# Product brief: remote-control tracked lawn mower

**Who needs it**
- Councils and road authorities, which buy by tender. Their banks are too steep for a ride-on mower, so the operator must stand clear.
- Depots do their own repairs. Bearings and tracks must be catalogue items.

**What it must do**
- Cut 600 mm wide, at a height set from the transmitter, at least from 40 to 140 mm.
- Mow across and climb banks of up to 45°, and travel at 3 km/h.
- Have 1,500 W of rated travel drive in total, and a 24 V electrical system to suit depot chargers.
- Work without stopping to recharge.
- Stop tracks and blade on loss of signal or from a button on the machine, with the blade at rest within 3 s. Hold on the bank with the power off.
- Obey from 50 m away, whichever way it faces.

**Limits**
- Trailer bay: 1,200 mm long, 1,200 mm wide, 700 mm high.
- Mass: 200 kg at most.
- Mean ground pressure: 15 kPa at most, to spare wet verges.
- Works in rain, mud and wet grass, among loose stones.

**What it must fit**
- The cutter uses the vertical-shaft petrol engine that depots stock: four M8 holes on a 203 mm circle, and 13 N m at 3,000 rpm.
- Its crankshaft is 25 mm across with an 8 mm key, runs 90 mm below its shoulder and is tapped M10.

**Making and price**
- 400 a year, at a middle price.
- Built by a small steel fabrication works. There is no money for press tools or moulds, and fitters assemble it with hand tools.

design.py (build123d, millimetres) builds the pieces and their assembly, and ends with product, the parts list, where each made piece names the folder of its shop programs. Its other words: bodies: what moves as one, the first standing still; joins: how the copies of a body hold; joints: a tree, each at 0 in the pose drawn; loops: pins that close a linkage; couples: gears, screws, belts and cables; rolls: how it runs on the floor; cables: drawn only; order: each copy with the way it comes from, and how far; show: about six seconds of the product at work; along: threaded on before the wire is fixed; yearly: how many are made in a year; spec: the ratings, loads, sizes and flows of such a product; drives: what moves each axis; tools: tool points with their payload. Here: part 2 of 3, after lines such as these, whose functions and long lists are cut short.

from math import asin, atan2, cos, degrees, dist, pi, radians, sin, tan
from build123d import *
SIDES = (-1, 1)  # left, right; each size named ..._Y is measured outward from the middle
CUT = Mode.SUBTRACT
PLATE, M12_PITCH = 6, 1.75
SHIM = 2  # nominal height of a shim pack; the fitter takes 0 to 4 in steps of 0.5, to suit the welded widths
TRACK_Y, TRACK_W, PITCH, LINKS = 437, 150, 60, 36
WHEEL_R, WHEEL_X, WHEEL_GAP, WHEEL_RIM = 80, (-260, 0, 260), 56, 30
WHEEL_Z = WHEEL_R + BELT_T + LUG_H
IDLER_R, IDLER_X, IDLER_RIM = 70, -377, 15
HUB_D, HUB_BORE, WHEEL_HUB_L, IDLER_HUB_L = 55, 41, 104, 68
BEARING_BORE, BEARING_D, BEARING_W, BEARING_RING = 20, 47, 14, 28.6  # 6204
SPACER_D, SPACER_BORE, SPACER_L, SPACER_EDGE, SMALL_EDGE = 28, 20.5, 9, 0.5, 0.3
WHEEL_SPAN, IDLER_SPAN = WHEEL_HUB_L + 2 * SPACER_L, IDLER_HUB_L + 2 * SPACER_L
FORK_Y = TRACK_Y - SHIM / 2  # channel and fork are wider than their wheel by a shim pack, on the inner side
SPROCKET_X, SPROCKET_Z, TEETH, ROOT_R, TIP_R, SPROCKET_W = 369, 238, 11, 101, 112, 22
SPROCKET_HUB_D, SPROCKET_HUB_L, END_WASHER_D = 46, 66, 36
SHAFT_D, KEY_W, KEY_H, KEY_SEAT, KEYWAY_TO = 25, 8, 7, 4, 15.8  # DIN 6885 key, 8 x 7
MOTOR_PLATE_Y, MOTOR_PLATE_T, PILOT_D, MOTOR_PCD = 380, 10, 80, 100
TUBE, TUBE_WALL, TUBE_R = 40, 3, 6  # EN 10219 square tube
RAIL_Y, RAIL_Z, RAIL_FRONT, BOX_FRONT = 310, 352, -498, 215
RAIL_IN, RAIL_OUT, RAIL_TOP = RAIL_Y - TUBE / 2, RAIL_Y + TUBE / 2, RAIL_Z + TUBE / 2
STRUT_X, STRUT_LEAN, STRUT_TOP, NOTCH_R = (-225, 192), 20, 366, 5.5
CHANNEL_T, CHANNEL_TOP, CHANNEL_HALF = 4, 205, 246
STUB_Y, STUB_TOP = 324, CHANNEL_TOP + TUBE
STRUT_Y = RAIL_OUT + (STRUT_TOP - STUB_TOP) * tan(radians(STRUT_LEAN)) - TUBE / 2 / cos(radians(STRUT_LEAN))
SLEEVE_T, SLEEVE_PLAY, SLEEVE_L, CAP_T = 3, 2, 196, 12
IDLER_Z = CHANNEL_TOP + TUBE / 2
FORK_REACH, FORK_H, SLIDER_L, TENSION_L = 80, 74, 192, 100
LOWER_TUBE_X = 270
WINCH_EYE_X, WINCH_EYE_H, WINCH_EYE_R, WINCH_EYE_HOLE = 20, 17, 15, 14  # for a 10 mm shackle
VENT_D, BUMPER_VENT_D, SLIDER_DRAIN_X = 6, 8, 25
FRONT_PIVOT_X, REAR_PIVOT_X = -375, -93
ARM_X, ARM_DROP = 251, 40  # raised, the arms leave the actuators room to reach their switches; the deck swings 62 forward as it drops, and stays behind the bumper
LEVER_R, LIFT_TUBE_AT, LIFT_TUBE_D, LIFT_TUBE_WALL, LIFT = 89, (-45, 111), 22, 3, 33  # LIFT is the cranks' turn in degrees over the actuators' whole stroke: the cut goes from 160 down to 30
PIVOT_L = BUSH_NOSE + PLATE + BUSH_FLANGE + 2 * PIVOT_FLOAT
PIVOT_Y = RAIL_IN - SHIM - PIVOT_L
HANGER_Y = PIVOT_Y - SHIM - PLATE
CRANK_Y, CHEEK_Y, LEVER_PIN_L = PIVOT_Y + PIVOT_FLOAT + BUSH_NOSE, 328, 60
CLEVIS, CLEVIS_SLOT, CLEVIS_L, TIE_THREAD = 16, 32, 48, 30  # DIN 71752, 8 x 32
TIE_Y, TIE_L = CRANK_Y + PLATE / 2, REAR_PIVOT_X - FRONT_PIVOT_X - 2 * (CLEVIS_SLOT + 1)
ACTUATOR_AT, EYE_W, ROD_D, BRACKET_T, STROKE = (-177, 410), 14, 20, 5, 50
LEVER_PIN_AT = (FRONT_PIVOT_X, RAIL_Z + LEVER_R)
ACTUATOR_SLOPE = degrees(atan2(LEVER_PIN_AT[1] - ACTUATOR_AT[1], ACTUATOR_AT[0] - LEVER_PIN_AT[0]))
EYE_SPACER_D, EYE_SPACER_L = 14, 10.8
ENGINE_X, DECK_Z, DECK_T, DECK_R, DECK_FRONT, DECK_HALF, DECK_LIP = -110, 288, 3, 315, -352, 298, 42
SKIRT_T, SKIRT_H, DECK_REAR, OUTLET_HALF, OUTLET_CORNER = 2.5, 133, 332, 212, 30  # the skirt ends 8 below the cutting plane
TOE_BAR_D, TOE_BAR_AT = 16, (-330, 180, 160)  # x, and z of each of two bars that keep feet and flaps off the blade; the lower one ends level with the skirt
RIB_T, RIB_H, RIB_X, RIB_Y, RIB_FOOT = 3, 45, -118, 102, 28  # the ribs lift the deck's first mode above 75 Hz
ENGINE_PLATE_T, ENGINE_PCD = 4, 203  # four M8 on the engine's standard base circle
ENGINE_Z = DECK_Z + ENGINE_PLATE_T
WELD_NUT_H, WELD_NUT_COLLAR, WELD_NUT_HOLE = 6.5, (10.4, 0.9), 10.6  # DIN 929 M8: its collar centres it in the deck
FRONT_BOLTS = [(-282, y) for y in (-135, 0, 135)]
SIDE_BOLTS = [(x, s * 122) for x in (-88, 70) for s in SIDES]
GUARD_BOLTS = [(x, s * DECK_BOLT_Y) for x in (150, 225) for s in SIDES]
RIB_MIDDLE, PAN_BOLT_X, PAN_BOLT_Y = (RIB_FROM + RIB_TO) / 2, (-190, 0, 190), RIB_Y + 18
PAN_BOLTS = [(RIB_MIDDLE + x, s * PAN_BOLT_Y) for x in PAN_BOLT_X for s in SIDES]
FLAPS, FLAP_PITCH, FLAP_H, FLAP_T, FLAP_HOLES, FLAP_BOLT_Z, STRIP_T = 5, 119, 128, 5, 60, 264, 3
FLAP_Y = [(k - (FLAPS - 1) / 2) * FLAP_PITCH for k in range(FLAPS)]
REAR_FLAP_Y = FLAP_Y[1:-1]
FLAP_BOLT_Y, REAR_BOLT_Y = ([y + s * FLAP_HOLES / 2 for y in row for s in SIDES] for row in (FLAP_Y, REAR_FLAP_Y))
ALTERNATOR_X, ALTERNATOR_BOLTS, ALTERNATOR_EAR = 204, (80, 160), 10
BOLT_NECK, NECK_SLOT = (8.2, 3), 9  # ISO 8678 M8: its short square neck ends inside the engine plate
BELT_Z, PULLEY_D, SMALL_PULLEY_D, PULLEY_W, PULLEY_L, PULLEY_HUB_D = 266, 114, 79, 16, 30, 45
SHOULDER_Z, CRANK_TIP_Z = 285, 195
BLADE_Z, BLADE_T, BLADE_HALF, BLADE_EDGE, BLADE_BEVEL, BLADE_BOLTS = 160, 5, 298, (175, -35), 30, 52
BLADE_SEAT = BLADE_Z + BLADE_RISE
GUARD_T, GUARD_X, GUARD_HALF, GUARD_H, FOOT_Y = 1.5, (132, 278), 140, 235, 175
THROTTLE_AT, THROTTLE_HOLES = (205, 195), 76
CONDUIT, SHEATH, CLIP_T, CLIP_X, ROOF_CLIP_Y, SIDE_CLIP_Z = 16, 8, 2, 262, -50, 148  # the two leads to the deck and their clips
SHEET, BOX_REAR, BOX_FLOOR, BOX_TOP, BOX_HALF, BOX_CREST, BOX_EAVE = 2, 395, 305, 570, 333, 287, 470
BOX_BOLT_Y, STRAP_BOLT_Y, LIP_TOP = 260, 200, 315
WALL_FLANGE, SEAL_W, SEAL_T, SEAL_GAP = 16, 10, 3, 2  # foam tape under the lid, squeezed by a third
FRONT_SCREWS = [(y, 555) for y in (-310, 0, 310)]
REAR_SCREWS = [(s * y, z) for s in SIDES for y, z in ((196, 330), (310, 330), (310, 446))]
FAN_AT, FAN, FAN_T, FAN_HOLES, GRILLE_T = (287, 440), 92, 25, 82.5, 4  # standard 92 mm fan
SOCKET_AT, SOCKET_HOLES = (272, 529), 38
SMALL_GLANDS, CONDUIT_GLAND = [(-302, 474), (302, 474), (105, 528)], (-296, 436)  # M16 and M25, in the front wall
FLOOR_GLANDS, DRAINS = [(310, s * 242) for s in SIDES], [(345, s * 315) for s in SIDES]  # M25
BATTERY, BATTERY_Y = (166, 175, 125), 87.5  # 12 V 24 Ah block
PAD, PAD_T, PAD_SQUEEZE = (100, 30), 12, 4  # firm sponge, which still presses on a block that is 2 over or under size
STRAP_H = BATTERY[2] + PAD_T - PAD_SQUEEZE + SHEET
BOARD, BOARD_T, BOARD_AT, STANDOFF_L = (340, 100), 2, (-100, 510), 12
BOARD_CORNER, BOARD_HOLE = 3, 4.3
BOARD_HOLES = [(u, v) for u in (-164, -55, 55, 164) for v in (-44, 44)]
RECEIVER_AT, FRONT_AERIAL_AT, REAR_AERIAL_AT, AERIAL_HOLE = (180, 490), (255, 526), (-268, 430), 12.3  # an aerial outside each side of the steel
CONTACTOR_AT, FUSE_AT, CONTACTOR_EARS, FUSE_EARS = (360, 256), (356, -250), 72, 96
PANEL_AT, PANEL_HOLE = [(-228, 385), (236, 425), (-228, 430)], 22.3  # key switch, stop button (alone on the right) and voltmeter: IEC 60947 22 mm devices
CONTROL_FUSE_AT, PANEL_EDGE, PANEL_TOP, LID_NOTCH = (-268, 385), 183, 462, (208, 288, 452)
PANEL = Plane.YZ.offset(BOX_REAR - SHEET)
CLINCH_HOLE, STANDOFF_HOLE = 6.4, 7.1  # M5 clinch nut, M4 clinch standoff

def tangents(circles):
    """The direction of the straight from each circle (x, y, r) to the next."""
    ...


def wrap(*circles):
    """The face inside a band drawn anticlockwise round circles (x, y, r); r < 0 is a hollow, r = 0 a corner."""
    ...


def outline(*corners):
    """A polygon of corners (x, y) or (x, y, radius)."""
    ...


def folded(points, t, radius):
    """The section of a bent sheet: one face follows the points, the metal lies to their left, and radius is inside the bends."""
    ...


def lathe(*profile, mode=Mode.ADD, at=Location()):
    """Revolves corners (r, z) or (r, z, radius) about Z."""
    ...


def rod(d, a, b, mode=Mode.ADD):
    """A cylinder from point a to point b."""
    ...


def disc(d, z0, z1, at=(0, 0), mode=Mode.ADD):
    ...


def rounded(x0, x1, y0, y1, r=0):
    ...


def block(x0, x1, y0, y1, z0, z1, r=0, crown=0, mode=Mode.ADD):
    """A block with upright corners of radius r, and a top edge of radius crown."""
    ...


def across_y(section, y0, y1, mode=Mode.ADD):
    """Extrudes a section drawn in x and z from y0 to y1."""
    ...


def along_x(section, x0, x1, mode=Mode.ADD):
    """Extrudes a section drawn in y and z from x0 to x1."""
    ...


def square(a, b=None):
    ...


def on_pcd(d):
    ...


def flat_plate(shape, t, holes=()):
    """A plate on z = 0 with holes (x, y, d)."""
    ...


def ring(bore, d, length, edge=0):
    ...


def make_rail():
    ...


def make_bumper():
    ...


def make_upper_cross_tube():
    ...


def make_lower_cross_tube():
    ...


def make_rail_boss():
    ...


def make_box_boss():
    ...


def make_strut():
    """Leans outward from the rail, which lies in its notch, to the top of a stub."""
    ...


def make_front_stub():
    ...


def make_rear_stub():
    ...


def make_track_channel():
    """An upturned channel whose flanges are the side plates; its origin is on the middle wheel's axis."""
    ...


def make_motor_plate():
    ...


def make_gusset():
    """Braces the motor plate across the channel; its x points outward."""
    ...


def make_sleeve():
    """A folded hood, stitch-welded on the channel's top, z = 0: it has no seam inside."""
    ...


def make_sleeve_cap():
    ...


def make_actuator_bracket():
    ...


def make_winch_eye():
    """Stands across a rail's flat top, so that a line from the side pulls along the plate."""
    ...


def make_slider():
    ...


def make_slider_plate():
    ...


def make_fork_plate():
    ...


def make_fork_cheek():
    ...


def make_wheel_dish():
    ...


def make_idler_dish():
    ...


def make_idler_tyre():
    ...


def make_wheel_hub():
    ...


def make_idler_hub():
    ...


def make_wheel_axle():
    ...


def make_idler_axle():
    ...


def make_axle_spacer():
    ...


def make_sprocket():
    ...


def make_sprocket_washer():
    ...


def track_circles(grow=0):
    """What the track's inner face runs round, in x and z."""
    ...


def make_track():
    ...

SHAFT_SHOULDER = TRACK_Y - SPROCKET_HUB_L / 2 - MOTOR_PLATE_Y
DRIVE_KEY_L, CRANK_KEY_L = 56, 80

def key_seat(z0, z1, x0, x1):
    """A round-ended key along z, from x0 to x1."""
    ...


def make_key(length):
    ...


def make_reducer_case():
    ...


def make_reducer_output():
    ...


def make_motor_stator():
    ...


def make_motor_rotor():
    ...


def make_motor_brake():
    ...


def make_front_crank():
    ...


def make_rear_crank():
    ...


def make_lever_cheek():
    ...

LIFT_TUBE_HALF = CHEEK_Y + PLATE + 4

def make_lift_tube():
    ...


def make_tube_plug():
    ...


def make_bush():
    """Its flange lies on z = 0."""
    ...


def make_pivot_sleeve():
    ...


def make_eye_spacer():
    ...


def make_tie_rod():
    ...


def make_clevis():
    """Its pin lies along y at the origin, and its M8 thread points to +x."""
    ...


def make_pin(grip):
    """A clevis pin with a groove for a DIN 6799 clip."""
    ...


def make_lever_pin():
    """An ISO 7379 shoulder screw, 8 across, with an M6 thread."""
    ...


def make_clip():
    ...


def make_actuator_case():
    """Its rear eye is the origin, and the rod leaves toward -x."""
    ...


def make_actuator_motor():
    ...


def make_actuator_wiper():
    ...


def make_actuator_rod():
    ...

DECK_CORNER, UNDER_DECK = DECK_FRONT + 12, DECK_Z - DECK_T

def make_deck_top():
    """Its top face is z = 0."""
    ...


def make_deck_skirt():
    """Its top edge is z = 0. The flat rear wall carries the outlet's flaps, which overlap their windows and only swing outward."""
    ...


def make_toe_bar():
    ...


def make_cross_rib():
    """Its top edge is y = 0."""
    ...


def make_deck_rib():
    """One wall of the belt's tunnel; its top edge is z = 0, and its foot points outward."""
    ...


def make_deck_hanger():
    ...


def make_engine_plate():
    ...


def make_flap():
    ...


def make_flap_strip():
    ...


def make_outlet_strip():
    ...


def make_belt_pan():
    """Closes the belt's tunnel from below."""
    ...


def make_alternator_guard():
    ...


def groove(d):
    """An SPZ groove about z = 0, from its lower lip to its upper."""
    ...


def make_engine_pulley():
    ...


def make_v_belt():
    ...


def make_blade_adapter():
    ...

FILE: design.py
# ---------------------------------------------------------------- engine: its origin is on the crankshaft, at the mounting face
CASE_R, CASE_TOP, SHROUD_R, SHROUD_TOP, FILTER_FOOT = 90, 170, 118, 237, 158
FILTER = (-203, -59, -178, -68)
STARTER_AT, SOLENOID_AT, SOLENOID_FOOT, ENGINE_BRAKE_AT, OUTPUT_STUD = (-10, 126), (-10, 172), 92, (-68, 100), (0, 30, 176)
STARTER_TERMINAL = (SOLENOID_AT[0] + 8, SOLENOID_AT[1], SOLENOID_FOOT - 12)


def make_crankcase():
    with BuildPart() as p:
        lathe((0, 0), (96, 0), (96, 10, 3), (CASE_R - 4, 14), (CASE_R, 34), (CASE_R + 8, 34), (CASE_R + 8, 46), (CASE_R, 46), (CASE_R, CASE_TOP), (0, CASE_TOP))
        for at in on_pcd(ENGINE_PCD):
            disc(26, 0, 20, at)
            disc(8, 0, 20, at, CUT)
        for a in range(0, 360, 45):
            disc(15, 30, 54, (95 * cos(radians(a + 22)), 95 * sin(radians(a + 22))))
        along_x(rounded(-52, 22, 48, 130, 16), -184, -70)  # cylinder and head
        for x in range(-178, -96, 9):
            along_x(rounded(-66, 40, 32, 150, 12), x, x + 3)
        along_x(rounded(-72, 20, 42, 126, 14), -190, -184)
        rod(16, (-186, 34, 100), (-166, 28, 100))  # spark plug cap
        rod(36, (-140, -50, 112), (-140, -150, 112))  # carburettor, bowl and elbow
        block(-162, -118, -128, -92, 88, 136, 6)
        lathe((0, 46), (6, 46), (6, 52), (22, 52, 8), (22, 88), (0, 88), at=Pos(-140, -110, 0))
        block(-166, -112, -168, -140, 92, FILTER_FOOT, 10)
        block(-56, 44, -122, -70, 160, CASE_TOP, 4)  # governor plate, lever and pump
        block(-52, 20, -122, -116, 142, 160, 2)
        rod(6, (32, -116, 160), (26, -100, 70))
        rod(8, (26, -104, 72), (22, -80, 72))
        block(-48, -8, -112, -70, 82, 130, 10, 6)
        rod(12, (-28, -120, 104), (-28, -110, 104))
        rod(26, (60, -56, 50), (86, -84, 78))  # oil filler
        rod(32, (84, -82, 76), (90, -88, 82))
        rod(26, (-150, 20, 92), (-150, 62, 92))  # exhaust stub
        block(-36, 16, 70, 150, 48, 58, 14)  # starter's seat
        block(60, 110, -50, 50, 103, 113, 8)  # tank's seat
        disc(30.1, 0, 160, mode=CUT)
        disc(100, 20, 100, mode=CUT)
        disc(146, 128, 154, mode=CUT)
    return p.part


def make_valve_cover():
    with BuildPart() as p:
        sections = [Plane.YZ.offset(x) * rounded(-72 + i, 20 - i, 42 + i, 126 - i, 14) for x, i in ((-190, 0), (-193, 0), (-194, 7), (-209, 9), (-213, 14))]
        loft(sections, ruled=True)
        for y, z in square(80, 72):
            rod(9, (-197, y - 26, z + 84), (-192, y - 26, z + 84))
        along_x(rounded(-40, -12, 62, 106, 6), -214.5, -213)
    return p.part


def make_shroud():
    rows = [(-188, -56, 70, 192, 9), (-182, -62, 78, 203, 14), (-160, -64, 85, 213, 17), (-120, -66, 95, 225, 20), (-80, -70, 103, 233, 21), (-30, -80, 108, 236, 21)]
    with BuildPart() as p:
        loft([Plane.YZ.offset(x) * outline((y0, CASE_TOP), (y1, CASE_TOP), (y1, z, r), (y0, z, r)) for x, y0, y1, z, r in rows])
        lathe((0, CASE_TOP), (SHROUD_R, CASE_TOP), (SHROUD_R, SHROUD_TOP - 6, 12), (96, SHROUD_TOP), (0, SHROUD_TOP))
        for s in SIDES:  # its screws, each on a flat seat
            disc(20, 227, SHROUD_TOP, (-104, s * 48), CUT)
            disc(20, 205, 227, (-104, s * 48))
            disc(10, 227, 231, (-104, s * 48))
        block(FILTER[0] - 2, FILTER[1] + 2, FILTER[2] - 2, FILTER[3] + 2, 0, 300, 42, mode=CUT)
    return p.part


def make_recoil_starter():
    foot, top, base, crown = SHROUD_TOP, 283, 91, 65
    slant = [(base + 2, foot + 7), (crown + 6, top - 6), (crown - 4, top - 6), (base - 10, foot + 7)]
    vent = Solid.revolve(Plane.XZ * outline(*slant), 8, Axis.Z)
    slit = Solid.revolve(Plane.XZ * rounded(40, 58, top - 4, top + 1), 9, Axis.Z)
    with BuildPart() as p:
        lathe((0, foot), (base + 3, foot), (base + 3, foot + 3), (base - 2, foot + 3), (crown, top, 5), (0, top))
        add([Rot(0, 0, 60 * g + 11 * k + 9.5) * vent for g in range(6) for k in range(4)], mode=CUT)
        add([Rot(0, 0, 15 * k) * slit for k in range(24)], mode=CUT)
        for z in (foot + 14, foot + 23, foot + 32):
            r = base - 2 - (z - foot - 3) * (base - 2 - crown) / (top - foot - 3)
            lathe((r - 12, z - 1), (r - 0.5, z - 1), (r - 1.5, z + 1), (r - 12, z + 1))
        disc(70, top, top + 1)
        for a in range(0, 360, 60):  # a screw boss between each two groups of vents
            at = (88 * cos(radians(a)), 88 * sin(radians(a)))
            disc(15, foot, foot + 4, at)
            add(Pos(*at, foot + 4) * Solid.extrude(hexagon_face(10), (0, 0, 7)))
        rod(16, (56, 16, 266), (92, 30, 282))  # rope guide and grip
        lathe((0, -36), (7, -36, 4), (11, 0, 30), (9, 30, 6), (0, 30), at=Pos(98, 32, 279))
    return p.part


def make_air_filter():
    x0, x1, y0, y1 = FILTER
    with BuildPart() as p:
        block(x0, x1, y0, y1, FILTER_FOOT, 229, 40, 16)
        block(x0 - 2, x1 + 1, y0 - 3, y1 + 1, FILTER_FOOT, FILTER_FOOT + 7, 41)
        disc(22, 229, 235, (-134, -132))
        block(-149, -119, -135, -129, 229, 243, 2)
    return p.part


def make_fuel_tank():
    with BuildPart() as p:
        block(52, 126, -140, 126, 113, 220, 24, 12)
        block(51, 127, -141, 127, 178, 181, 25)  # the seam of its halves
        disc(2 * SHROUD_R + 2, CASE_TOP - 1, 230, mode=CUT)
        disc(2 * CASE_R + 2, 100, 230, mode=CUT)
        disc(40, 215, 230, (98, -111))
        lathe((0, 228), (26, 228), (25, 258, 5), (0, 258), at=Pos(98, -111, 0))
        add([Pos(98, -111, 243) * Rot(0, 0, a) * Solid.make_box(53, 4, 22, Plane((-26.5, -2, -11))) for a in range(0, 180, 30)])
    return p.part


def make_silencer():
    with BuildPart() as p:
        block(-212, -96, 62, 160, 34, 140, 16, 12)
        for k in range(6):
            block(-192 + 14 * k, -186 + 14 * k, 157, 161, 56, 118, mode=CUT)
        rod(26, (-218, 120, 80), (-211, 120, 80))
        rod(20, (-218, 120, 80), (-190, 120, 80), CUT)
    return p.part


def make_starter_motor():
    with BuildPart() as p:
        lathe((0, 58), (29, 58, 4), (29, 140), (31, 140), (31, 156), (18, CASE_TOP - 1), (0, CASE_TOP - 1), at=Pos(*STARTER_AT, 0))
    return p.part


def make_starter_solenoid():
    """It rides on the starter, and closes the way from its battery stud to the strap that enters the motor."""
    (x, y), foot = SOLENOID_AT, SOLENOID_FOOT
    with BuildPart() as p:
        lathe((0, foot), (16, foot, 3), (16, 140), (0, 140), at=Pos(x, y, 0))
        block(x - 16, x + 16, STARTER_AT[1], y + 16, 140, 156, 12)
        for s in SIDES:
            disc(6, STARTER_TERMINAL[2], foot, (x + s * 8, y))
        block(x - 12, x - 4, STARTER_AT[1], y, foot - 9, foot - 6)
        for z in (foot + 7.5, foot + 11.5):  # the coil is insulated from the case, with a tab for each end
            block(x - 3, x + 3, y + 14, y + 22, z, z + 1)
        add(make_starter_motor(), mode=CUT)
    return p.part


def make_flywheel_brake():
    """A spring presses its pad on the flywheel; a solenoid holds it off while the engine may run. The ignition's stop terminal is on its bracket."""
    x, y = ENGINE_BRAKE_AT
    with BuildPart() as p:
        lathe((0, 104), (16, 104, 3), (16, 156), (0, 156), at=Pos(x, y, 0))
        extrude(Pos(0, 0, 156) * wrap((x, y, 18), (x * 0.6, y * 0.6, 18)), 8, dir=(0, 0, 1))
        disc(2 * CASE_R, 100, CASE_TOP, mode=CUT)
    return p.part


def make_crankshaft():
    shoulder, tip = SHOULDER_Z - ENGINE_Z, CRANK_TIP_Z - ENGINE_Z
    with BuildPart() as p:
        disc(SHAFT_D, tip, shoulder)
        chamfer(p.edges().group_by(Axis.Z)[0], 1)
        disc(30, shoulder, 159)
        for z in (20.1, 87.9):  # webs
            disc(80, z, z + 12)
        disc(140, 131, 151)  # flywheel
        disc(10, tip, tip + 32, mode=CUT)
        middle = (tip + shoulder) / 2
        add(key_seat(middle - CRANK_KEY_L / 2, middle + CRANK_KEY_L / 2, SHAFT_D / 2 - KEY_SEAT, SHAFT_D), mode=CUT)
    return p.part


def make_throttle():
    """A hand throttle; z points away from the wall that carries it, and y points down."""
    with BuildPart() as p:
        with BuildSketch():
            SlotCenterToCenter(THROTTLE_HOLES, 16)
            with Locations(*((s * THROTTLE_HOLES / 2, 0) for s in SIDES)):
                Circle(2.75, mode=CUT)
        extrude(amount=3)
        lathe((0, 0), (30, 0), (30, 24, 5), (0, 24))
        extrude(Pos(0, 0, 10) * outline((-6, -24), (4, -24), (8, -62), (0, -62)), 5, dir=(0, 0, 1))
        extrude(Pos(0, 0, 4) * wrap((4, -62, 7), (24, -88, 9)), 17, dir=(0, 0, 1))
        rod(10, (-44, -18, 14), (-16, -18, 14))
    return p.part


def make_alternator():
    with BuildPart() as p:
        block(-58, 58, -66, 66, 0, 14, 12)
        block(-52, 52, -92, 92, 0, ALTERNATOR_EAR, 10)
        lathe((0, 14), (60, 14), (65, 26), (65, 48), (62, 48), (62, 74), (65, 74), (65, 100, 10), (50, 110), (50, 162, 8), (0, 162))
        slot = Solid.make_box(10, 7, 16, Plane((59, -3.5, 0)))
        add([Pos(0, 0, z) * Rot(0, 0, 20 * k) * slot for k in range(18) for z in (29, 77)], mode=CUT)
        disc(8, 162, OUTPUT_STUD[2], OUTPUT_STUD[:2])
        for at in square(*ALTERNATOR_BOLTS):
            disc(9, 0, ALTERNATOR_EAR, at, CUT)
        disc(17.1, 0, 130, mode=CUT)
        disc(90, 20, 100, mode=CUT)
    return p.part


def make_alternator_rotor():
    r, w = SMALL_PULLEY_D / 2, PULLEY_W / 2
    with BuildPart() as p:
        lathe((0, -w - 7), (11, -w - 7), (11, -w), (r, -w), *groove(SMALL_PULLEY_D), (r, w), (0, w), at=Pos(0, 0, BELT_Z - ENGINE_Z))
        disc(17, BELT_Z - ENGINE_Z, 129)
        disc(88, 20.1, 99.9)
    return p.part


# ---------------------------------------------------------------- rear box: drawn where it stands
def ear_holes(at, apart):
    return [(at[0], at[1] + s * apart / 2) for s in SIDES]


EARS = ear_holes(CONTACTOR_AT, CONTACTOR_EARS) + ear_holes(FUSE_AT, FUSE_EARS)


def make_box_body():
    """The rear lip is low behind the batteries, which slide out over it, and rises at both ends to carry the switches."""
    lip = BOX_REAR - SHEET
    with BuildPart() as p:
        across_y(folded([(BOX_FRONT, BOX_TOP - 5), (BOX_FRONT, BOX_FLOOR), (lip, BOX_FLOOR), (lip, PANEL_TOP)], SHEET, SHEET), -BOX_HALF, BOX_HALF)
        along_x(rounded(-PANEL_EDGE, PANEL_EDGE, LIP_TOP, BOX_TOP, 4), lip - SHEET, lip, CUT)
        front = [*((*at, 16.2) for at in SMALL_GLANDS), (*CONDUIT_GLAND, 25.2), (*FRONT_AERIAL_AT, AERIAL_HOLE), *((s * BOX_BOLT_Y, RAIL_Z, 9) for s in SIDES), *((*at, CLINCH_HOLE) for at in FRONT_SCREWS),
                 *((BOARD_AT[0] + u, BOARD_AT[1] + v, STANDOFF_HOLE) for u, v in BOARD_HOLES)]
        for y, z, d in front:
            rod(d, (BOX_FRONT, y, z), (BOX_FRONT + SHEET, y, z), CUT)
        for y, z, d in (*((*at, CLINCH_HOLE) for at in REAR_SCREWS), *((*at, PANEL_HOLE) for at in PANEL_AT), (*CONTROL_FUSE_AT, 12.3), (*REAR_AERIAL_AT, AERIAL_HOLE)):
            rod(d, (lip - SHEET, y, z), (lip, y, z), CUT)
        floor = [*((at, 25.2) for at in FLOOR_GLANDS), *((at, VENT_D) for at in DRAINS), *(((LOWER_TUBE_X, s * STRAP_BOLT_Y), 9) for s in SIDES),
                 *((at, CLINCH_HOLE) for at in EARS)]
        for at, d in floor:
            disc(d, BOX_FLOOR, BOX_FLOOR + SHEET, at, CUT)
    return p.part


def make_box_lid():
    """It overhangs the end walls to shed rain, and lifts off past the switches with no wire on it."""
    front, half, (y0, y1, top) = BOX_FRONT - SHEET, BOX_HALF + SHEET + 1, LID_NOTCH
    with BuildPart() as p:
        across_y(folded([(BOX_REAR, BOX_FLOOR + 3), (BOX_REAR, BOX_EAVE), (BOX_CREST, BOX_TOP), (front, BOX_TOP), (front, BOX_TOP - 25)], SHEET, SHEET), -half, half)
        for s in SIDES:
            along_x(rounded(*sorted((s * y0, s * y1)), BOX_FLOOR - 10, top, 6), BOX_REAR - SHEET, BOX_REAR, CUT)
        for x, screws in ((front, FRONT_SCREWS), (BOX_REAR - SHEET, REAR_SCREWS)):
            for y, z in screws:
                rod(6, (x, y, z), (x + SHEET, y, z), CUT)
    return p.part


SLOPE = atan2(BOX_TOP - BOX_EAVE, BOX_REAR - BOX_CREST)


def roof(depth):
    """Front, crest and eave of a line that lies depth under the lid's outer face, in x and z."""
    crest, rear = (BOX_CREST - depth * tan(SLOPE / 2), BOX_TOP - depth), BOX_REAR - SHEET - 0.5
    return [(BOX_FRONT, crest[1]), crest, (rear, crest[1] - (rear - crest[0]) * tan(SLOPE))]


def end_wall(inward, more=()):
    """Two flanges fold inward, toward that sign of z, and carry the lid's seal."""
    bend, under = 2 * SHEET, SHEET + SEAL_GAP
    front, crest, eave = roof(under + bend)
    shape = outline((BOX_FRONT, BOX_FLOOR, 4), (eave[0], BOX_FLOOR, 4), eave, crest, front)
    holes = [(*FAN_AT, FAN - 6), *((FAN_AT[0] + u, FAN_AT[1] + v, 4.5) for u, v in square(FAN_HOLES)), *more]
    outside = SHEET * (inward < 0)
    way = [(-1, outside), (bend, outside), (bend, outside + inward * WALL_FLANGE)]
    with BuildPart() as p:
        add(flat_plate(shape, SHEET, holes))
        for a, b, skip in ((crest, front, (1, SHEET + 0.5)), (eave, crest, (8, 1))):
            along = (Vector(b) - Vector(a)).normalized()
            section = Plane(Vector(a) + along * skip[0], x_dir=along.cross(Vector(0, 0, 1)), z_dir=-along) * folded(way[::inward], SHEET, SHEET)
            extrude(section, dist(a, b) - sum(skip), dir=along)
    return p.part


def make_left_wall():
    return end_wall(-1, [(*SOCKET_AT, 22), *((SOCKET_AT[0] + s * SOCKET_HOLES / 2, SOCKET_AT[1], 4.5) for s in SIDES)])


def make_right_wall():
    return end_wall(1)


def make_lid_seal():
    """Self-adhesive foam tape at its free thickness, centred on y = 0."""
    front, crest, eave = roof(SHEET + SEAL_GAP)
    start, end = (front[0] + 3, front[1]), (eave[0] - 4, eave[1] + 4 * tan(SLOPE))
    with BuildPart() as p:
        across_y(folded([start, crest, end], SEAL_T, 0.5), -SEAL_W / 2, SEAL_W / 2)
    return p.part


def make_battery_strap():
    """Presses both batteries on the floor, z = 0, through four sponge pads."""
    leg, top, toe, t = BATTERY_Y + BATTERY[1] / 2 + PAD_T - PAD_SQUEEZE + SHEET, STRAP_H, STRAP_BOLT_Y + 15, SHEET
    with BuildPart() as p:
        along_x(folded([(toe, t), (leg, t), (leg, top), (-leg, top), (-leg, t), (-toe, t)], t, t), -TUBE / 2, TUBE / 2)
        for s in SIDES:
            disc(9, 0, t, (0, s * STRAP_BOLT_Y), CUT)
    return p.part


def make_battery_pad():
    return flat_plate(rounded(-PAD[0] / 2, PAD[0] / 2, -PAD[1] / 2, PAD[1] / 2, 2), PAD_T)


def make_controller_board():
    return flat_plate(rounded(-BOARD[0] / 2, BOARD[0] / 2, -BOARD[1] / 2, BOARD[1] / 2, BOARD_CORNER), BOARD_T, [(u, v, BOARD_HOLE) for u, v in BOARD_HOLES])


POST_X, POST_Y, POST_H, AERIAL_STUD = 62, 64, 8, 12
CONTACTOR_STUD, COIL_TAB, FUSE_STUD, DEVICE_DEPTH, CONTROL_FUSE_DEPTH = (14, 74), (-34, 6, 30), (30, 32), 42, 32


def make_battery():
    x, y, z = BATTERY[0] / 2, BATTERY[1] / 2, BATTERY[2]
    with BuildPart() as p:
        block(-x, x, -y, y, 0, z, 5, 3)
        fillet(p.edges().group_by(Axis.Z)[0], 3)
        for s in SIDES:
            disc(16, z, z + POST_H, (POST_X, s * POST_Y))
    return p.part


def eared_base(apart):
    with BuildSketch() as s:
        RectangleRounded(30, apart + 14, 6)
        with Locations(*ear_holes((0, 0), apart)):
            Circle(2.75, mode=CUT)
    return s.face()


def make_contactor():
    with BuildPart() as p:
        extrude(eared_base(CONTACTOR_EARS), 4)
        lathe((0, 0), (28, 0), (28, 58, 4), (0, 58))
        for s in SIDES:
            x, y, z = COIL_TAB
            disc(8, 58, CONTACTOR_STUD[1], (0, s * CONTACTOR_STUD[0]))
            rod(4, (x + 8, s * y, z), (x, s * y, z))
    return p.part


def make_fuse_holder():
    """The battery is on its middle stud; the main fuse leads to the right one, the engine's fuse to the left one."""
    with BuildPart() as p:
        extrude(eared_base(FUSE_EARS), 4)
        block(-14, 14, -40, 40, 0, 24, 4, 3)
        for s in (-1, 0, 1):
            disc(6, 24, FUSE_STUD[1], (0, s * FUSE_STUD[0]))
    return p.part


def make_receiver():
    with BuildPart() as p:
        block(-13, 13, -23, 23, 0, 14, 3, 2)
    return p.part


def make_aerial():
    with BuildPart() as p:
        lathe((0, 20), (12, 20, 8), (14, 3), (14, 0), (6, 0), (6, -AERIAL_STUD), (0, -AERIAL_STUD))
    return p.part


def make_fan():
    h = FAN / 2
    with BuildPart() as p:
        block(-h, h, -h, h, 0, FAN_T, 5)
        disc(FAN - 4, 0, FAN_T, mode=CUT)
        disc(36, 0, FAN_T - 2)
        add([Rot(0, 0, 90 * k) * Solid.make_box(30, 4, 3, Plane((16, -2, 0))) for k in range(4)])
        add([Rot(0, 0, 360 / 7 * k) * Pos(0, 0, 13) * Rot(40, 0, 0) * Solid.make_box(27, 22, 1.5, Plane((14, -11, 0))) for k in range(7)])
        for at in square(FAN_HOLES):
            disc(4.3, 0, FAN_T, at, CUT)
    return p.part


def make_fan_grille():
    h = FAN / 2 + 2
    with BuildPart() as p:
        block(-h, h, -h, h, 0, GRILLE_T, 7)
        block(-37, 37, -42, 42, GRILLE_T, GRILLE_T + 3, 14)
        with BuildSketch():
            with GridLocations(6, 0, 11, 1):
                Rectangle(3.5, 80)
            RectangleRounded(70, 78, 14, mode=Mode.INTERSECT)
            with Locations(*square(FAN_HOLES)):
                Circle(2.25)
        extrude(amount=GRILLE_T + 3, mode=CUT)
    return p.part


def make_charge_socket():
    e = SOCKET_HOLES / 2
    with BuildPart() as p:
        add(flat_plate(wrap((-e, 0, 6), (0, -4, 13), (e, 0, 6), (0, 4, 13)), 3, [(s * e, 0, 4.5) for s in SIDES]))
        lathe((0, -22), (10.8, -22), (10.8, 3), (13.5, 3), (13.5, 9, 3), (0, 9))
    return p.part


def panel_device(*head):
    """A 22 mm device: its head stands on z = 0, its M22 neck and its contacts go through the panel."""
    lathe(*head, (11, 0), (11, -14), (10, -14), (10, -DEVICE_DEPTH), (0, -DEVICE_DEPTH))


def make_stop_button():
    with BuildPart() as p:
        panel_device((0, 34), (20, 32, 5), (20, 23), (11, 21), (11, 10), (15, 10), (15, 0))
    return p.part


def make_key_switch():
    with BuildPart() as p:
        panel_device((0, 10), (14.5, 10, 2), (14.5, 0))
        block(-10, 10, -1.5, 1.5, 10, 28, 1)
    return p.part


def make_voltmeter():
    with BuildPart() as p:
        panel_device((0, 12), (14.5, 12, 2), (14.5, 0))
    return p.part


def make_control_fuse():
    with BuildPart() as p:
        lathe((0, 9), (6, 9, 1), (6, 3), (8, 3), (8, 0), (6, 0), (6, -12), (5, -12), (5, -CONTROL_FUSE_DEPTH), (0, -CONTROL_FUSE_DEPTH))
    return p.part


def make_transmitter():
    """It lies on its back, with its aerial toward -x."""
    with BuildPart() as p:
        plan = [(-62, -55, 20), (-45, -86, 12), (74, -80, 18), (74, 80, 18), (-45, 86, 12), (-62, 55, 20)]
        extrude(outline(*plan), 44, dir=(0, 0, 1))
        fillet(p.edges().group_by(Axis.Z)[-1], 9)
        fillet(p.edges().group_by(Axis.Z)[0], 5)
        extrude(Pos(0, 0, 20) * Face(rounded(-90, 90, -100, 100).outer_wire(), [outline(*((x * 0.985, y * 0.988, r) for x, y, r in plan)).outer_wire()]), 1, dir=(0, 0, 1), mode=CUT)  # the seam of its shells
        along_x(rounded(-26, 26, 14, 38, 10), -84, -55)
        for s in SIDES:
            disc(58, 40, 47, (-6, s * 43))
            disc(46, 42, 47, (-6, s * 43), CUT)
            for x in (26, 34, 42, 50):
                rod(5, (x, s * (83.2 - x / 19), 9), (x, s * (83.2 - x / 19), 33))  # grip ribs
            rod(4, (-58, s * 34, 8), (-86, s * 34, -3))
        rod(4, (-85, -35, -2.6), (-85, 35, -2.6))  # carrying handle
        block(34, 62, -32, 32, 43, 46, 4)
    return p.part


def make_transmitter_sticks():
    with BuildPart() as p:
        block(-49, -39, -52, 52, 44, 45, 3)
        for s in SIDES:
            rod(3, (-44, s * 43, 45), (-36, s * 43, 48.7))
            rod(3, (-37, s * 43, 48.7), (-6, s * 43, 48.7))
            lathe((0, 42), (12, 42), (9, 49), (2.5, 50), (2.5, 60), (4, 60), (4, 73, 1.5), (0, 73), at=Pos(-6, s * 43, 0))
            disc(8, 45, 58, (-44, s * 18))
            disc(3.5, 45, 63, (-44, s * 49))
    return p.part


# ---------------------------------------------------------------- standard parts
HEXAGONS = {4: (7, 2.8, 3.2, 5), 5: (8, 3.5, 4.7, 6.2), 6: (10, 4, 5.2, 7), 8: (13, 5.3, 6.8, 9.2), 10: (16, 6.4, 8.4, 11.4), 12: (18, 7.5, 10.8, 14.4), 16: (24, 10, 8, 8), 22: (28, 0, 6, 6), 25: (32, 0, 6, 6)}  # flats; head, nut, lock nut
PAN_HEADS = {4: (8, 3.1), 5: (9.5, 3.7)}
WASHER_D, NARROW_WASHER_D, WASHER_T, SMALL_WASHER_T = 32, 24, 2.5, 1.6


def hexagon_face(flats):
    r = flats / 2 / cos(pi / 6)
    return outline(*((r * cos(k * pi / 3), r * sin(k * pi / 3)) for k in range(6)))


def hexagon(flats, height):
    r, edge = flats / 2, flats * 0.06
    extrude(hexagon_face(flats), height, dir=(0, 0, 1))
    lathe((0, 0), (r, 0), (r * 1.16, edge), (r * 1.16, height - edge), (r, height), (0, height), mode=Mode.INTERSECT)


def shank(d, length):
    lathe((0, 0), (d / 2, 0), (d / 2, 0.5 - length), (d / 2 - 0.5, -length), (0, -length))


def make_bolt(d, length):
    with BuildPart() as p:
        hexagon(*HEXAGONS[d][:2])
        shank(d, length)
    return p.part


def make_nut(d, locking=False, thin=False):
    flats, _, height, total = HEXAGONS[d]
    height = d / 2 if thin else height
    with BuildPart() as p:
        hexagon(flats, height)
        if locking:
            lathe((0, height), (flats * 0.47, height), (flats * 0.4, total), (0, total))
        disc(d, 0, total, mode=CUT)
    return p.part


def make_pan_screw(d, length):
    across, height = PAN_HEADS[d]
    with BuildPart() as p:
        lathe((0, 0), (across / 2, 0), (across / 2, height, height * 0.55), (0, height))
        shank(d, length)
        block(-d / 2, d / 2, -0.5, 0.5, height - 1.8, height, mode=CUT)
        block(-0.5, 0.5, -d / 2, d / 2, height - 1.8, height, mode=CUT)
    return p.part


def make_cap_screw():
    with BuildPart() as p:
        lathe((0, 0), (8, 0), (8, 9), (7, 10), (0, 10))
        shank(10, 25)
        with BuildSketch(Plane.XY.offset(10)):
            RegularPolygon(4, 6, major_radius=False)
        extrude(amount=-5, mode=CUT)
    return p.part


def make_carriage_bolt():
    h, neck = BOLT_NECK[0] / 2, BOLT_NECK[1]
    with BuildPart() as p:
        lathe((0, 0), (9, 0), (9, 0.8), (4.5, 4.4, 10), (0, 4.4))
        block(-h, h, -h, h, -neck, 0, 0.5)
        shank(8, 30)
    return p.part


def make_weld_nut():
    d, collar = WELD_NUT_COLLAR
    with BuildPart() as p:
        extrude(hexagon_face(14), WELD_NUT_H - collar, dir=(0, 0, 1))
        disc(d, -collar, 0)
        disc(8, -collar, WELD_NUT_H, mode=CUT)
    return p.part


def make_clinch_nut():
    with BuildPart() as p:
        lathe((2.5, -0.9), (CLINCH_HOLE / 2, -0.9), (CLINCH_HOLE / 2, 0), (4.35, 0), (4.35, 2), (2.5, 2))
    return p.part


def make_gland():
    with BuildPart() as p:
        hexagon(19, 3.5)
        lathe((0, -8), (8, -8), (8, 0), (7.6, 0), (7.6, 5.5), (10.6, 5.5), (10.6, 20), (7.6, 25), (0, 25))
        disc(10, -8, 25, mode=CUT)
    return p.part


def make_large_gland():
    with BuildPart() as p:
        hexagon(30, 5)
        lathe((0, -8), (12.5, -8), (12.5, 0), (12, 0), (12, 7), (15.5, 7), (15.5, 24), (12, 30), (0, 30))
        disc(17, -8, 30, mode=CUT)
    return p.part


def make_inner_ring():
    with BuildPart() as p:
        r, w = BEARING_RING / 2, BEARING_W
        lathe((BEARING_BORE / 2, 0, 1), (r, 0), (r, 4), (r + 2, w / 2), (r, w - 4), (r, w), (BEARING_BORE / 2, w, 1))
    return p.part


def make_outer_ring():
    with BuildPart() as p:
        r, w = BEARING_RING / 2 + 0.02, BEARING_W
        lathe((r, 0.3), (20, 0.3), (20, 0), (BEARING_D / 2, 0, 1), (BEARING_D / 2, w, 1), (20, w), (20, w - 0.3), (r, w - 0.3), (r, w - 4), (r + 2, w / 2), (r, 4))
    return p.part


# ---------------------------------------------------------------- places
X, Y, Z = Vector(1, 0, 0), Vector(0, 1, 0), Vector(0, 0, 1)


def facing(way, x, y, z):
    """A piece's z along way; its x stays along x, or lies along y."""
    return Location(Plane((x, y, z), x_dir=Y if abs(way.X) > 0.9 else X, z_dir=way))


def outward(s, x, y, z):
    return facing(Y * s, x, s * y, z)


def inward(s, x, y, z):
    return facing(Y * -s, x, s * y, z)


def upright(s, x, y, z, t=PLATE):
    """A plate drawn in side view, from y outward."""
    return facing(-Y, x, s * y + (t if s > 0 else 0), z)


def on_deck(way, at, z):
    return facing(way, ENGINE_X + at[0], at[1], z)


WHEELS = [(s, x, WHEEL_Z) for s in SIDES for x in WHEEL_X]
IDLERS = [(s, IDLER_X, IDLER_Z) for s in SIDES]
AXLES = [(*w, WHEEL_HUB_L / 2, CHANNEL_T) for w in WHEELS] + [(*w, IDLER_HUB_L / 2, PLATE) for w in IDLERS]
AXLE_ENDS = [facing(Y * e, x, s * TRACK_Y + e * half, z) for s, x, z, half, wall in AXLES for e in SIDES]
AXLE_HEADS = [outward(s, x, TRACK_Y + half + SPACER_L + wall, z) for s, x, z, half, wall in AXLES]
AXLE_SHIMS = [inward(s, x, TRACK_Y - half - SPACER_L, z) for s, x, z, half, wall in AXLES]
AXLE_TAILS = [shim * Pos(0, 0, SHIM + wall) for shim, (*_, wall) in zip(AXLE_SHIMS, AXLES)]
MESH = degrees(tangents(track_circles())[1]) - 90
DRIVES = [outward(s, SPROCKET_X, MOTOR_PLATE_Y, SPROCKET_Z) for s in SIDES]
OUTPUTS = [place * Rot(0, 0, -s * MESH) for s, place in zip(SIDES, DRIVES)]
RAIL_PIVOTS = [(s, x, RAIL_Z) for s in SIDES for x in (FRONT_PIVOT_X, REAR_PIVOT_X)]
DECK_PIVOTS = [(s, x + ARM_X, z - ARM_DROP) for s, x, z in RAIL_PIVOTS]
ACTUATORS = [Pos(ACTUATOR_AT[0], s * RAIL_Y, ACTUATOR_AT[1]) * Rot(0, ACTUATOR_SLOPE, 0) for s in SIDES]
TIE_Z, BRACKET_GAP = LEVER_PIN_AT[1], EYE_W + 1
PINS = {"clevis": (REAR_PIVOT_X, TIE_Y + CLEVIS / 2, TIE_Z, CLEVIS + 0.3),
        "actuator": (ACTUATOR_AT[0], RAIL_Y + BRACKET_GAP / 2 + BRACKET_T, ACTUATOR_AT[1], BRACKET_GAP + 2 * BRACKET_T + 0.45)}
LEVER_PINS = [outward(s, FRONT_PIVOT_X, CHEEK_Y + PLATE, TIE_Z) for s in SIDES]
SLIDER_X = IDLER_X + FORK_REACH + PLATE
SLIDER_END, CAP_X = SLIDER_X + SLIDER_L + PLATE, SLEEVE_L - CHANNEL_HALF
GUSSETS = [Location(Plane((STRUT_X[1] - TUBE / 2 + (PLATE if s < 0 else 0), s * (MOTOR_PLATE_Y + MOTOR_PLATE_T), CHANNEL_TOP), x_dir=Y * s, z_dir=X * s)) for s in SIDES]
ENGINE, ALTERNATOR = Pos(ENGINE_X, 0, ENGINE_Z), Pos(ENGINE_X + ALTERNATOR_X, 0, ENGINE_Z)
FLAP_X, OUTLET_X, PAN_Z = ENGINE_X + DECK_FRONT, ENGINE_X + DECK_REAR, UNDER_DECK - RIB_H - GUARD_T

THROTTLE = outward(1, ENGINE_X + THROTTLE_AT[0], GUARD_HALF, ENGINE_Z + THROTTLE_AT[1])
FLOOR, WALL_Y = BOX_FLOOR + SHEET, BOX_HALF + SHEET
FAN_SCREWS = [(s, FAN_AT[0] + u, FAN_AT[1] + v) for s in SIDES for u, v in square(FAN_HOLES)]
SOCKET_SCREWS = [(-1, SOCKET_AT[0] + s * SOCKET_HOLES / 2, SOCKET_AT[1]) for s in SIDES]
GLANDS = [facing(-X, BOX_FRONT, *at) for at in SMALL_GLANDS]
LARGE_GLANDS = [*(facing(-Z, *at, BOX_FLOOR) for at in FLOOR_GLANDS), facing(-X, BOX_FRONT, *CONDUIT_GLAND)]
LID_SCREWS = [facing(-X, BOX_FRONT - SHEET, *at) for at in FRONT_SCREWS] + [facing(X, BOX_REAR, *at) for at in REAR_SCREWS]
EAR_SCREWS = [Pos(x, y, FLOOR + 4) for x, y in EARS]
THROTTLE_SCREWS = [THROTTLE * Pos(s * THROTTLE_HOLES / 2, 0, 3) for s in SIDES]
BOARD_PLACE = facing(X, BOX_FRONT + STANDOFF_L, *BOARD_AT)
DEVICES = [Location(PANEL) * Pos(*at) for at in PANEL_AT]
CONTROL_FUSE = Location(PANEL) * Pos(*CONTROL_FUSE_AT)
AERIALS = [facing(-X, BOX_FRONT, *FRONT_AERIAL_AT), Location(PANEL) * Pos(*REAR_AERIAL_AT)]
ROOF_CLIP = ENGINE * facing(-Z, CLIP_X, ROOF_CLIP_Y, GUARD_H - GUARD_T) * Rot(0, 0, 180)
SIDE_CLIP = ENGINE * facing(Y, CLIP_X, GUARD_HALF, SIDE_CLIP_Z) * Rot(0, 0, 90)
TRANSMITTER = Pos(243, 0, BOX_TOP)


def behind(place, grip):
    """The place of a nut on the far side of what a screw at place holds."""
    return place * Pos(0, 0, -grip) * Rot(180, 0, 0)


RAIL_BOLTS = [outward(s, x, RAIL_OUT + WASHER_T, z) for s, x, z in RAIL_PIVOTS]
HANGER_BOLTS = [outward(s, x, PIVOT_Y + PIVOT_L + WASHER_T, z) for s, x, z in DECK_PIVOTS]
DECK_BOLTS = [(on_deck(Z, at, ENGINE_Z + over), over + ENGINE_PLATE_T + DECK_T) for holes, over in ((FRONT_BOLTS + SIDE_BOLTS, 0), (GUARD_BOLTS, GUARD_T)) for at in holes]
PAN_SCREWS = [on_deck(-Z, at, PAN_Z) for at in PAN_BOLTS]
BOX_BOLTS = [(facing(X, BOX_FRONT + SHEET, s * BOX_BOLT_Y, RAIL_Z), SHEET + TUBE) for s in SIDES] + [(Pos(LOWER_TUBE_X, s * STRAP_BOLT_Y, FLOOR + SHEET), 2 * SHEET + TUBE) for s in SIDES]
STRAP_PADS = [*(Pos(LOWER_TUBE_X, s * BATTERY_Y, FLOOR + BATTERY[2] - PAD_SQUEEZE) * Rot(0, 0, 90) for s in SIDES),
              *(outward(s, LOWER_TUBE_X, BATTERY_Y + BATTERY[1] / 2 - PAD_SQUEEZE, FLOOR + BATTERY[2] / 2) * Rot(0, 0, 90) for s in SIDES)]
FANS = [inward(-1, FAN_AT[0], BOX_HALF, FAN_AT[1]), outward(1, FAN_AT[0], BOX_HALF - FAN_T, FAN_AT[1])]  # the left one draws air in, the right one blows it out
CLIP_SCREWS = [behind(ROOF_CLIP, GUARD_T), SIDE_CLIP * Pos(0, 0, CLIP_T)]
ALTERNATOR_FEET = [on_deck(Z, (ALTERNATOR_X + u, v), ENGINE_Z + ALTERNATOR_EAR) for u, v in square(*ALTERNATOR_BOLTS)]
FLAP_BOLTS = [*((facing(-X, FLAP_X - FLAP_T - STRIP_T, y, FLAP_BOLT_Z), STRIP_T + FLAP_T + DECK_T) for y in FLAP_BOLT_Y),
              *((facing(X, OUTLET_X + FLAP_T + STRIP_T, y, FLAP_BOLT_Z), STRIP_T + FLAP_T + SKIRT_T) for y in REAR_BOLT_Y)]


def copies(piece, places):
    return [place * piece for place in places]


if __name__ == "__main__":
    assembly = Compound(children=[
        *copies(make_rail(), [Pos(RAIL_FRONT, s * RAIL_Y, RAIL_Z) for s in SIDES]),  # Rail
        Pos(RAIL_FRONT - TUBE / 2, 0, RAIL_Z) * make_bumper(),  # Bumper-1
        Pos(BOX_FRONT - TUBE / 2, 0, RAIL_Z) * Rot(0, 90, 0) * make_upper_cross_tube(),  # Upper cross tube-1
        Pos(LOWER_TUBE_X, 0, BOX_FLOOR - TUBE / 2) * make_lower_cross_tube(),  # Lower cross tube-1
        *copies(make_rail_boss(), [outward(s, x, RAIL_IN, z) for s, x, z in RAIL_PIVOTS]),  # Rail boss
        *copies(make_box_boss(), [place * Pos(0, 0, -grip) for place, grip in BOX_BOLTS]),  # Box boss
        *copies(make_strut(), [Pos(x, s * STRUT_Y, STUB_TOP) * Rot(0, 0, 90 - 90 * s) * Rot(STRUT_LEAN, 0, 0) for s in SIDES for x in STRUT_X]),  # Strut
        *copies(make_front_stub(), [outward(s, STRUT_X[0], STUB_Y, STUB_TOP - TUBE / 2) for s in SIDES]),  # Front stub
        *copies(make_rear_stub(), [outward(s, STRUT_X[1], STUB_Y, STUB_TOP - TUBE / 2) for s in SIDES]),  # Rear stub
        *copies(make_track_channel(), [Pos(0, s * FORK_Y, WHEEL_Z) * Rot(0, 0, 90 - 90 * s) for s in SIDES]),  # Track channel
        *copies(make_motor_plate(), [upright(s, SPROCKET_X, MOTOR_PLATE_Y, SPROCKET_Z, MOTOR_PLATE_T) for s in SIDES]),  # Motor plate
        *copies(make_gusset(), GUSSETS),  # Gusset
        *copies(make_sleeve(), [Pos(-CHANNEL_HALF, s * TRACK_Y, CHANNEL_TOP) for s in SIDES]),  # Sleeve
        *copies(make_sleeve_cap(), [facing(X, CAP_X, s * TRACK_Y, IDLER_Z) for s in SIDES]),  # Sleeve cap
        *copies(make_actuator_bracket(), [upright(s, ACTUATOR_AT[0], y, ACTUATOR_AT[1], BRACKET_T) for s in SIDES for y in (RAIL_Y - BRACKET_GAP / 2 - BRACKET_T, RAIL_Y + BRACKET_GAP / 2)]),  # Actuator bracket
        *copies(make_winch_eye(), [facing(X, WINCH_EYE_X, s * RAIL_Y, RAIL_TOP) for s in SIDES]),  # Winch eye
        *copies(make_slider(), [Pos(SLIDER_X, s * TRACK_Y, IDLER_Z) for s in SIDES]),  # Slider
        *copies(make_slider_plate(), [facing(X, SLIDER_END - PLATE, s * TRACK_Y, IDLER_Z) for s in SIDES]),  # Slider plate
        *copies(make_fork_plate(), [facing(X, SLIDER_X - PLATE, s * FORK_Y, IDLER_Z) for s in SIDES]),  # Fork plate
        *copies(make_fork_cheek(), [upright(s, IDLER_X, y, IDLER_Z) for s in SIDES for y in (TRACK_Y - IDLER_SPAN / 2 - SHIM - PLATE, TRACK_Y + IDLER_SPAN / 2)]),  # Fork cheek
        *copies(make_bolt(12, TENSION_L), [facing(X, SLIDER_END + TENSION_L, s * TRACK_Y, IDLER_Z) for s in SIDES]),  # Tension screw
        *copies(make_nut(12), [facing(X, CAP_X + CAP_T, s * TRACK_Y, IDLER_Z) for s in SIDES]),  # Tension nut
        *copies(make_wheel_hub(), [facing(Y, x, s * TRACK_Y, z) for s, x, z in WHEELS]),  # Wheel hub
        *copies(make_wheel_dish(), [facing(Y * e, x, s * TRACK_Y + e * WHEEL_GAP / 2, z) for s, x, z in WHEELS for e in SIDES]),  # Wheel dish
        *copies(make_wheel_axle(), [outward(s, x, TRACK_Y, z) for s, x, z in WHEELS]),  # Wheel axle
        *copies(make_idler_hub(), [facing(Y, x, s * TRACK_Y, z) for s, x, z in IDLERS]),  # Idler hub
        *copies(make_idler_dish(), [facing(Y * e, x, s * TRACK_Y, z) for s, x, z in IDLERS for e in SIDES]),  # Idler dish
        *copies(make_idler_tyre(), [outward(s, x, TRACK_Y - IDLER_RIM, z) for s, x, z in IDLERS]),  # Idler tyre
        *copies(make_idler_axle(), [outward(s, x, TRACK_Y, z) for s, x, z in IDLERS]),  # Idler axle
        *copies(make_inner_ring(), [end * Pos(0, 0, -BEARING_W) for end in AXLE_ENDS]),  # Bearing inner ring
        *copies(make_outer_ring(), [end * Pos(0, 0, -BEARING_W) for end in AXLE_ENDS]),  # Bearing outer ring
        *copies(make_axle_spacer(), AXLE_ENDS),  # Axle spacer
        *copies(ring(13, WASHER_D, WASHER_T), AXLE_HEADS + AXLE_TAILS),  # Axle washer
        *copies(make_bolt(12, 160), [place * Pos(0, 0, WASHER_T) for place in AXLE_HEADS[:len(WHEELS)]]),  # Axle bolt
        *copies(make_bolt(12, 130), [place * Pos(0, 0, WASHER_T) for place in AXLE_HEADS[len(WHEELS):]]),  # Idler bolt
        *copies(make_nut(12, True), [place * Pos(0, 0, WASHER_T) for place in AXLE_TAILS]),  # Axle nut
        *copies(ring(13, WASHER_D, SHIM), AXLE_SHIMS + [inward(s, x, RAIL_IN, z) for s, x, z in RAIL_PIVOTS] + [inward(s, x, PIVOT_Y, z) for s, x, z in DECK_PIVOTS]),  # Shim pack
        *copies(make_reducer_case(), DRIVES),  # Reducer case
        *copies(make_reducer_output(), OUTPUTS),  # Reducer output
        *copies(make_motor_stator(), DRIVES),  # Motor stator
        *copies(make_motor_rotor(), DRIVES),  # Motor rotor
        *copies(make_motor_brake(), DRIVES),  # Motor brake
        *copies(make_bolt(8, 25), [place * Pos(u, v, MOTOR_PLATE_T) for place in DRIVES for u, v in on_pcd(MOTOR_PCD)]),  # Reducer bolt
        *copies(make_key(DRIVE_KEY_L), [place * Pos(0, 0, TRACK_Y - MOTOR_PLATE_Y) for place in OUTPUTS]),  # Sprocket key
        *copies(make_sprocket(), [place * Pos(0, 0, TRACK_Y - MOTOR_PLATE_Y) for place in OUTPUTS]),  # Sprocket
        *copies(make_sprocket_washer(), [place * Pos(0, 0, SHAFT_SHOULDER + SPROCKET_HUB_L) for place in OUTPUTS]),  # Sprocket washer
        *copies(make_cap_screw(), [place * Pos(0, 0, SHAFT_SHOULDER + SPROCKET_HUB_L + PLATE) for place in OUTPUTS]),  # Sprocket screw
        *copies(make_track(), [Pos(0, s * TRACK_Y, 0) for s in SIDES]),  # Track
        *copies(make_front_crank(), [upright(s, FRONT_PIVOT_X, CRANK_Y, RAIL_Z) for s in SIDES]),  # Front crank
        *copies(make_rear_crank(), [upright(s, REAR_PIVOT_X, CRANK_Y, RAIL_Z) for s in SIDES]),  # Rear crank
        *copies(make_lever_cheek(), [upright(s, FRONT_PIVOT_X, CHEEK_Y, RAIL_Z) for s in SIDES]),  # Lever cheek
        Pos(FRONT_PIVOT_X + LIFT_TUBE_AT[0], 0, RAIL_Z + LIFT_TUBE_AT[1]) * make_lift_tube(),  # Lift tube-1
        *copies(make_tube_plug(), [outward(s, FRONT_PIVOT_X + LIFT_TUBE_AT[0], LIFT_TUBE_HALF, RAIL_Z + LIFT_TUBE_AT[1]) for s in SIDES]),  # Tube plug
        *copies(make_bush(), [outward(s, x, CRANK_Y + PLATE, z) for s, x, z in RAIL_PIVOTS + DECK_PIVOTS]),  # Bush
        *copies(make_pivot_sleeve(), [outward(s, x, PIVOT_Y, z) for s, x, z in RAIL_PIVOTS + DECK_PIVOTS]),  # Pivot sleeve
        *copies(make_bolt(12, 75), RAIL_BOLTS),  # Rail bolt
        *copies(make_bolt(12, 40), HANGER_BOLTS),  # Hanger bolt
        *copies(ring(13, WASHER_D, WASHER_T), [place * Pos(0, 0, -WASHER_T) for place in RAIL_BOLTS]),  # Pivot washer
        *copies(ring(13, NARROW_WASHER_D, WASHER_T), [inward(s, x, PIVOT_Y, z) for s, x, z in RAIL_PIVOTS] + [place * Pos(0, 0, -WASHER_T) for place in HANGER_BOLTS]),  # Sleeve washer
        *copies(make_nut(12, True), [inward(s, x, PIVOT_Y - WASHER_T, z) for s, x, z in RAIL_PIVOTS] + [inward(s, x, HANGER_Y, z) for s, x, z in DECK_PIVOTS]),  # Pivot nut
        *copies(make_tie_rod(), [Pos(FRONT_PIVOT_X + CLEVIS_SLOT + 1, s * TIE_Y, TIE_Z) for s in SIDES]),  # Tie rod
        *copies(make_clevis(), [Pos(x, s * TIE_Y, TIE_Z) * Rot(0, 0, turn) for s in SIDES for x, turn in ((FRONT_PIVOT_X, 0), (REAR_PIVOT_X, 180))]),  # Clevis
        *copies(make_nut(8), [facing(X * way, x + way * CLEVIS_L, s * TIE_Y, TIE_Z) for s in SIDES for x, way in ((FRONT_PIVOT_X, 1), (REAR_PIVOT_X, -1))]),  # Clevis nut
        *copies(make_lever_pin(), LEVER_PINS),  # Lever pin
        *copies(make_nut(6, True), [behind(place, LEVER_PIN_L) for place in LEVER_PINS]),  # Lever nut
        *copies(make_pin(PINS["clevis"][3]), [outward(s, *PINS["clevis"][:3]) for s in SIDES]),  # Clevis pin
        *copies(make_pin(PINS["actuator"][3]), [outward(s, *PINS["actuator"][:3]) for s in SIDES]),  # Actuator pin
        *copies(make_clip(), [inward(s, x, y - grip, z) * Rot(0, 0, 90 * -s) for x, y, z, grip in PINS.values() for s in SIDES]),  # Clip
        *copies(make_eye_spacer(), [outward(s, FRONT_PIVOT_X, y, TIE_Z) for s in SIDES for y in (RAIL_Y - EYE_W / 2 - 0.1 - EYE_SPACER_L, RAIL_Y + EYE_W / 2 + 0.1)]),  # Eye spacer
        *copies(make_actuator_case(), ACTUATORS),  # Actuator case
        *copies(make_actuator_motor(), ACTUATORS),  # Actuator motor
        *copies(make_actuator_wiper(), ACTUATORS),  # Actuator wiper
        *copies(make_actuator_rod(), ACTUATORS),  # Actuator rod
        Pos(ENGINE_X, 0, DECK_Z) * make_deck_top(),  # Deck top-1
        Pos(ENGINE_X, 0, UNDER_DECK) * make_deck_skirt(),  # Deck skirt-1
        *copies(make_deck_hanger(), [upright(s, ENGINE_X, HANGER_Y, DECK_Z) for s in SIDES]),  # Deck hanger
        facing(X, ENGINE_X + RIB_X, 0, UNDER_DECK) * make_cross_rib(),  # Cross rib-1
        *copies(make_deck_rib(), [Pos(ENGINE_X + RIB_MIDDLE, 0, UNDER_DECK) * Rot(0, 0, 90 - 90 * s) for s in SIDES]),  # Deck rib
        *copies(make_toe_bar(), [Pos(ENGINE_X + TOE_BAR_AT[0], 0, z) for z in TOE_BAR_AT[1:]]),  # Toe bar
        Pos(ENGINE_X, 0, DECK_Z) * make_engine_plate(),  # Engine plate-1
        Pos(ENGINE_X, 0, PAN_Z) * make_belt_pan(),  # Belt pan-1
        *copies(make_bolt(6, 16), PAN_SCREWS),  # Pan bolt
        *copies(make_nut(6, True), [behind(place, GUARD_T + RIB_T) for place in PAN_SCREWS]),  # Pan nut
        ENGINE * make_alternator_guard(),  # Alternator guard-1
        *copies(make_bolt(8, 16), [place for place, grip in DECK_BOLTS]),  # Deck bolt
        *copies(make_weld_nut(), [behind(*bolt) for bolt in DECK_BOLTS]),  # Deck nut
        *copies(make_flap(), [facing(X, FLAP_X - FLAP_T, y, FLAP_BOLT_Z) for y in FLAP_Y] + [facing(X, OUTLET_X, y, FLAP_BOLT_Z) for y in REAR_FLAP_Y]),  # Flap
        facing(-X, FLAP_X - FLAP_T, 0, FLAP_BOLT_Z) * make_flap_strip(),  # Flap strip-1
        facing(X, OUTLET_X + FLAP_T, 0, FLAP_BOLT_Z) * make_outlet_strip(),  # Outlet strip-1
        *copies(make_bolt(6, 20), [place for place, grip in FLAP_BOLTS]),  # Flap bolt
        *copies(make_nut(6, True), [behind(*bolt) for bolt in FLAP_BOLTS]),  # Flap nut
        ENGINE * make_crankcase(),  # Crankcase-1
        ENGINE * make_valve_cover(),  # Valve cover-1
        ENGINE * make_shroud(),  # Engine shroud-1
        ENGINE * make_recoil_starter(),  # Recoil starter-1
        ENGINE * make_air_filter(),  # Air filter-1
        ENGINE * make_fuel_tank(),  # Fuel tank-1
        ENGINE * make_silencer(),  # Silencer-1
        ENGINE * make_starter_motor(),  # Starter motor-1
        ENGINE * make_starter_solenoid(),  # Starter solenoid-1
        ENGINE * make_flywheel_brake(),  # Flywheel brake-1
        ENGINE * make_crankshaft(),  # Crankshaft-1
        *copies(make_bolt(8, 20), [on_deck(-Z, at, DECK_Z) for at in on_pcd(ENGINE_PCD)]),  # Engine bolt
        ALTERNATOR * make_alternator(),  # Alternator-1
        ALTERNATOR * make_alternator_rotor(),  # Alternator rotor-1
        *copies(ring(8.4, 16, SMALL_WASHER_T), ALTERNATOR_FEET),  # Alternator washer
        *copies(make_carriage_bolt(), [behind(place, ALTERNATOR_EAR + ENGINE_PLATE_T) for place in ALTERNATOR_FEET]),  # Alternator bolt
        *copies(make_nut(8, True), [place * Pos(0, 0, SMALL_WASHER_T) for place in ALTERNATOR_FEET]),  # Alternator nut
        Pos(ENGINE_X, 0, (SHOULDER_Z + CRANK_TIP_Z) / 2) * make_key(CRANK_KEY_L),  # Crankshaft key-1
        Pos(ENGINE_X, 0, BELT_Z) * make_engine_pulley(),  # Engine pulley-1
        Pos(ENGINE_X, 0, BELT_Z) * make_v_belt(),  # V-belt-1
        Pos(ENGINE_X, 0, BLADE_SEAT + BLADE_T) * make_blade_adapter(),  # Blade adapter-1
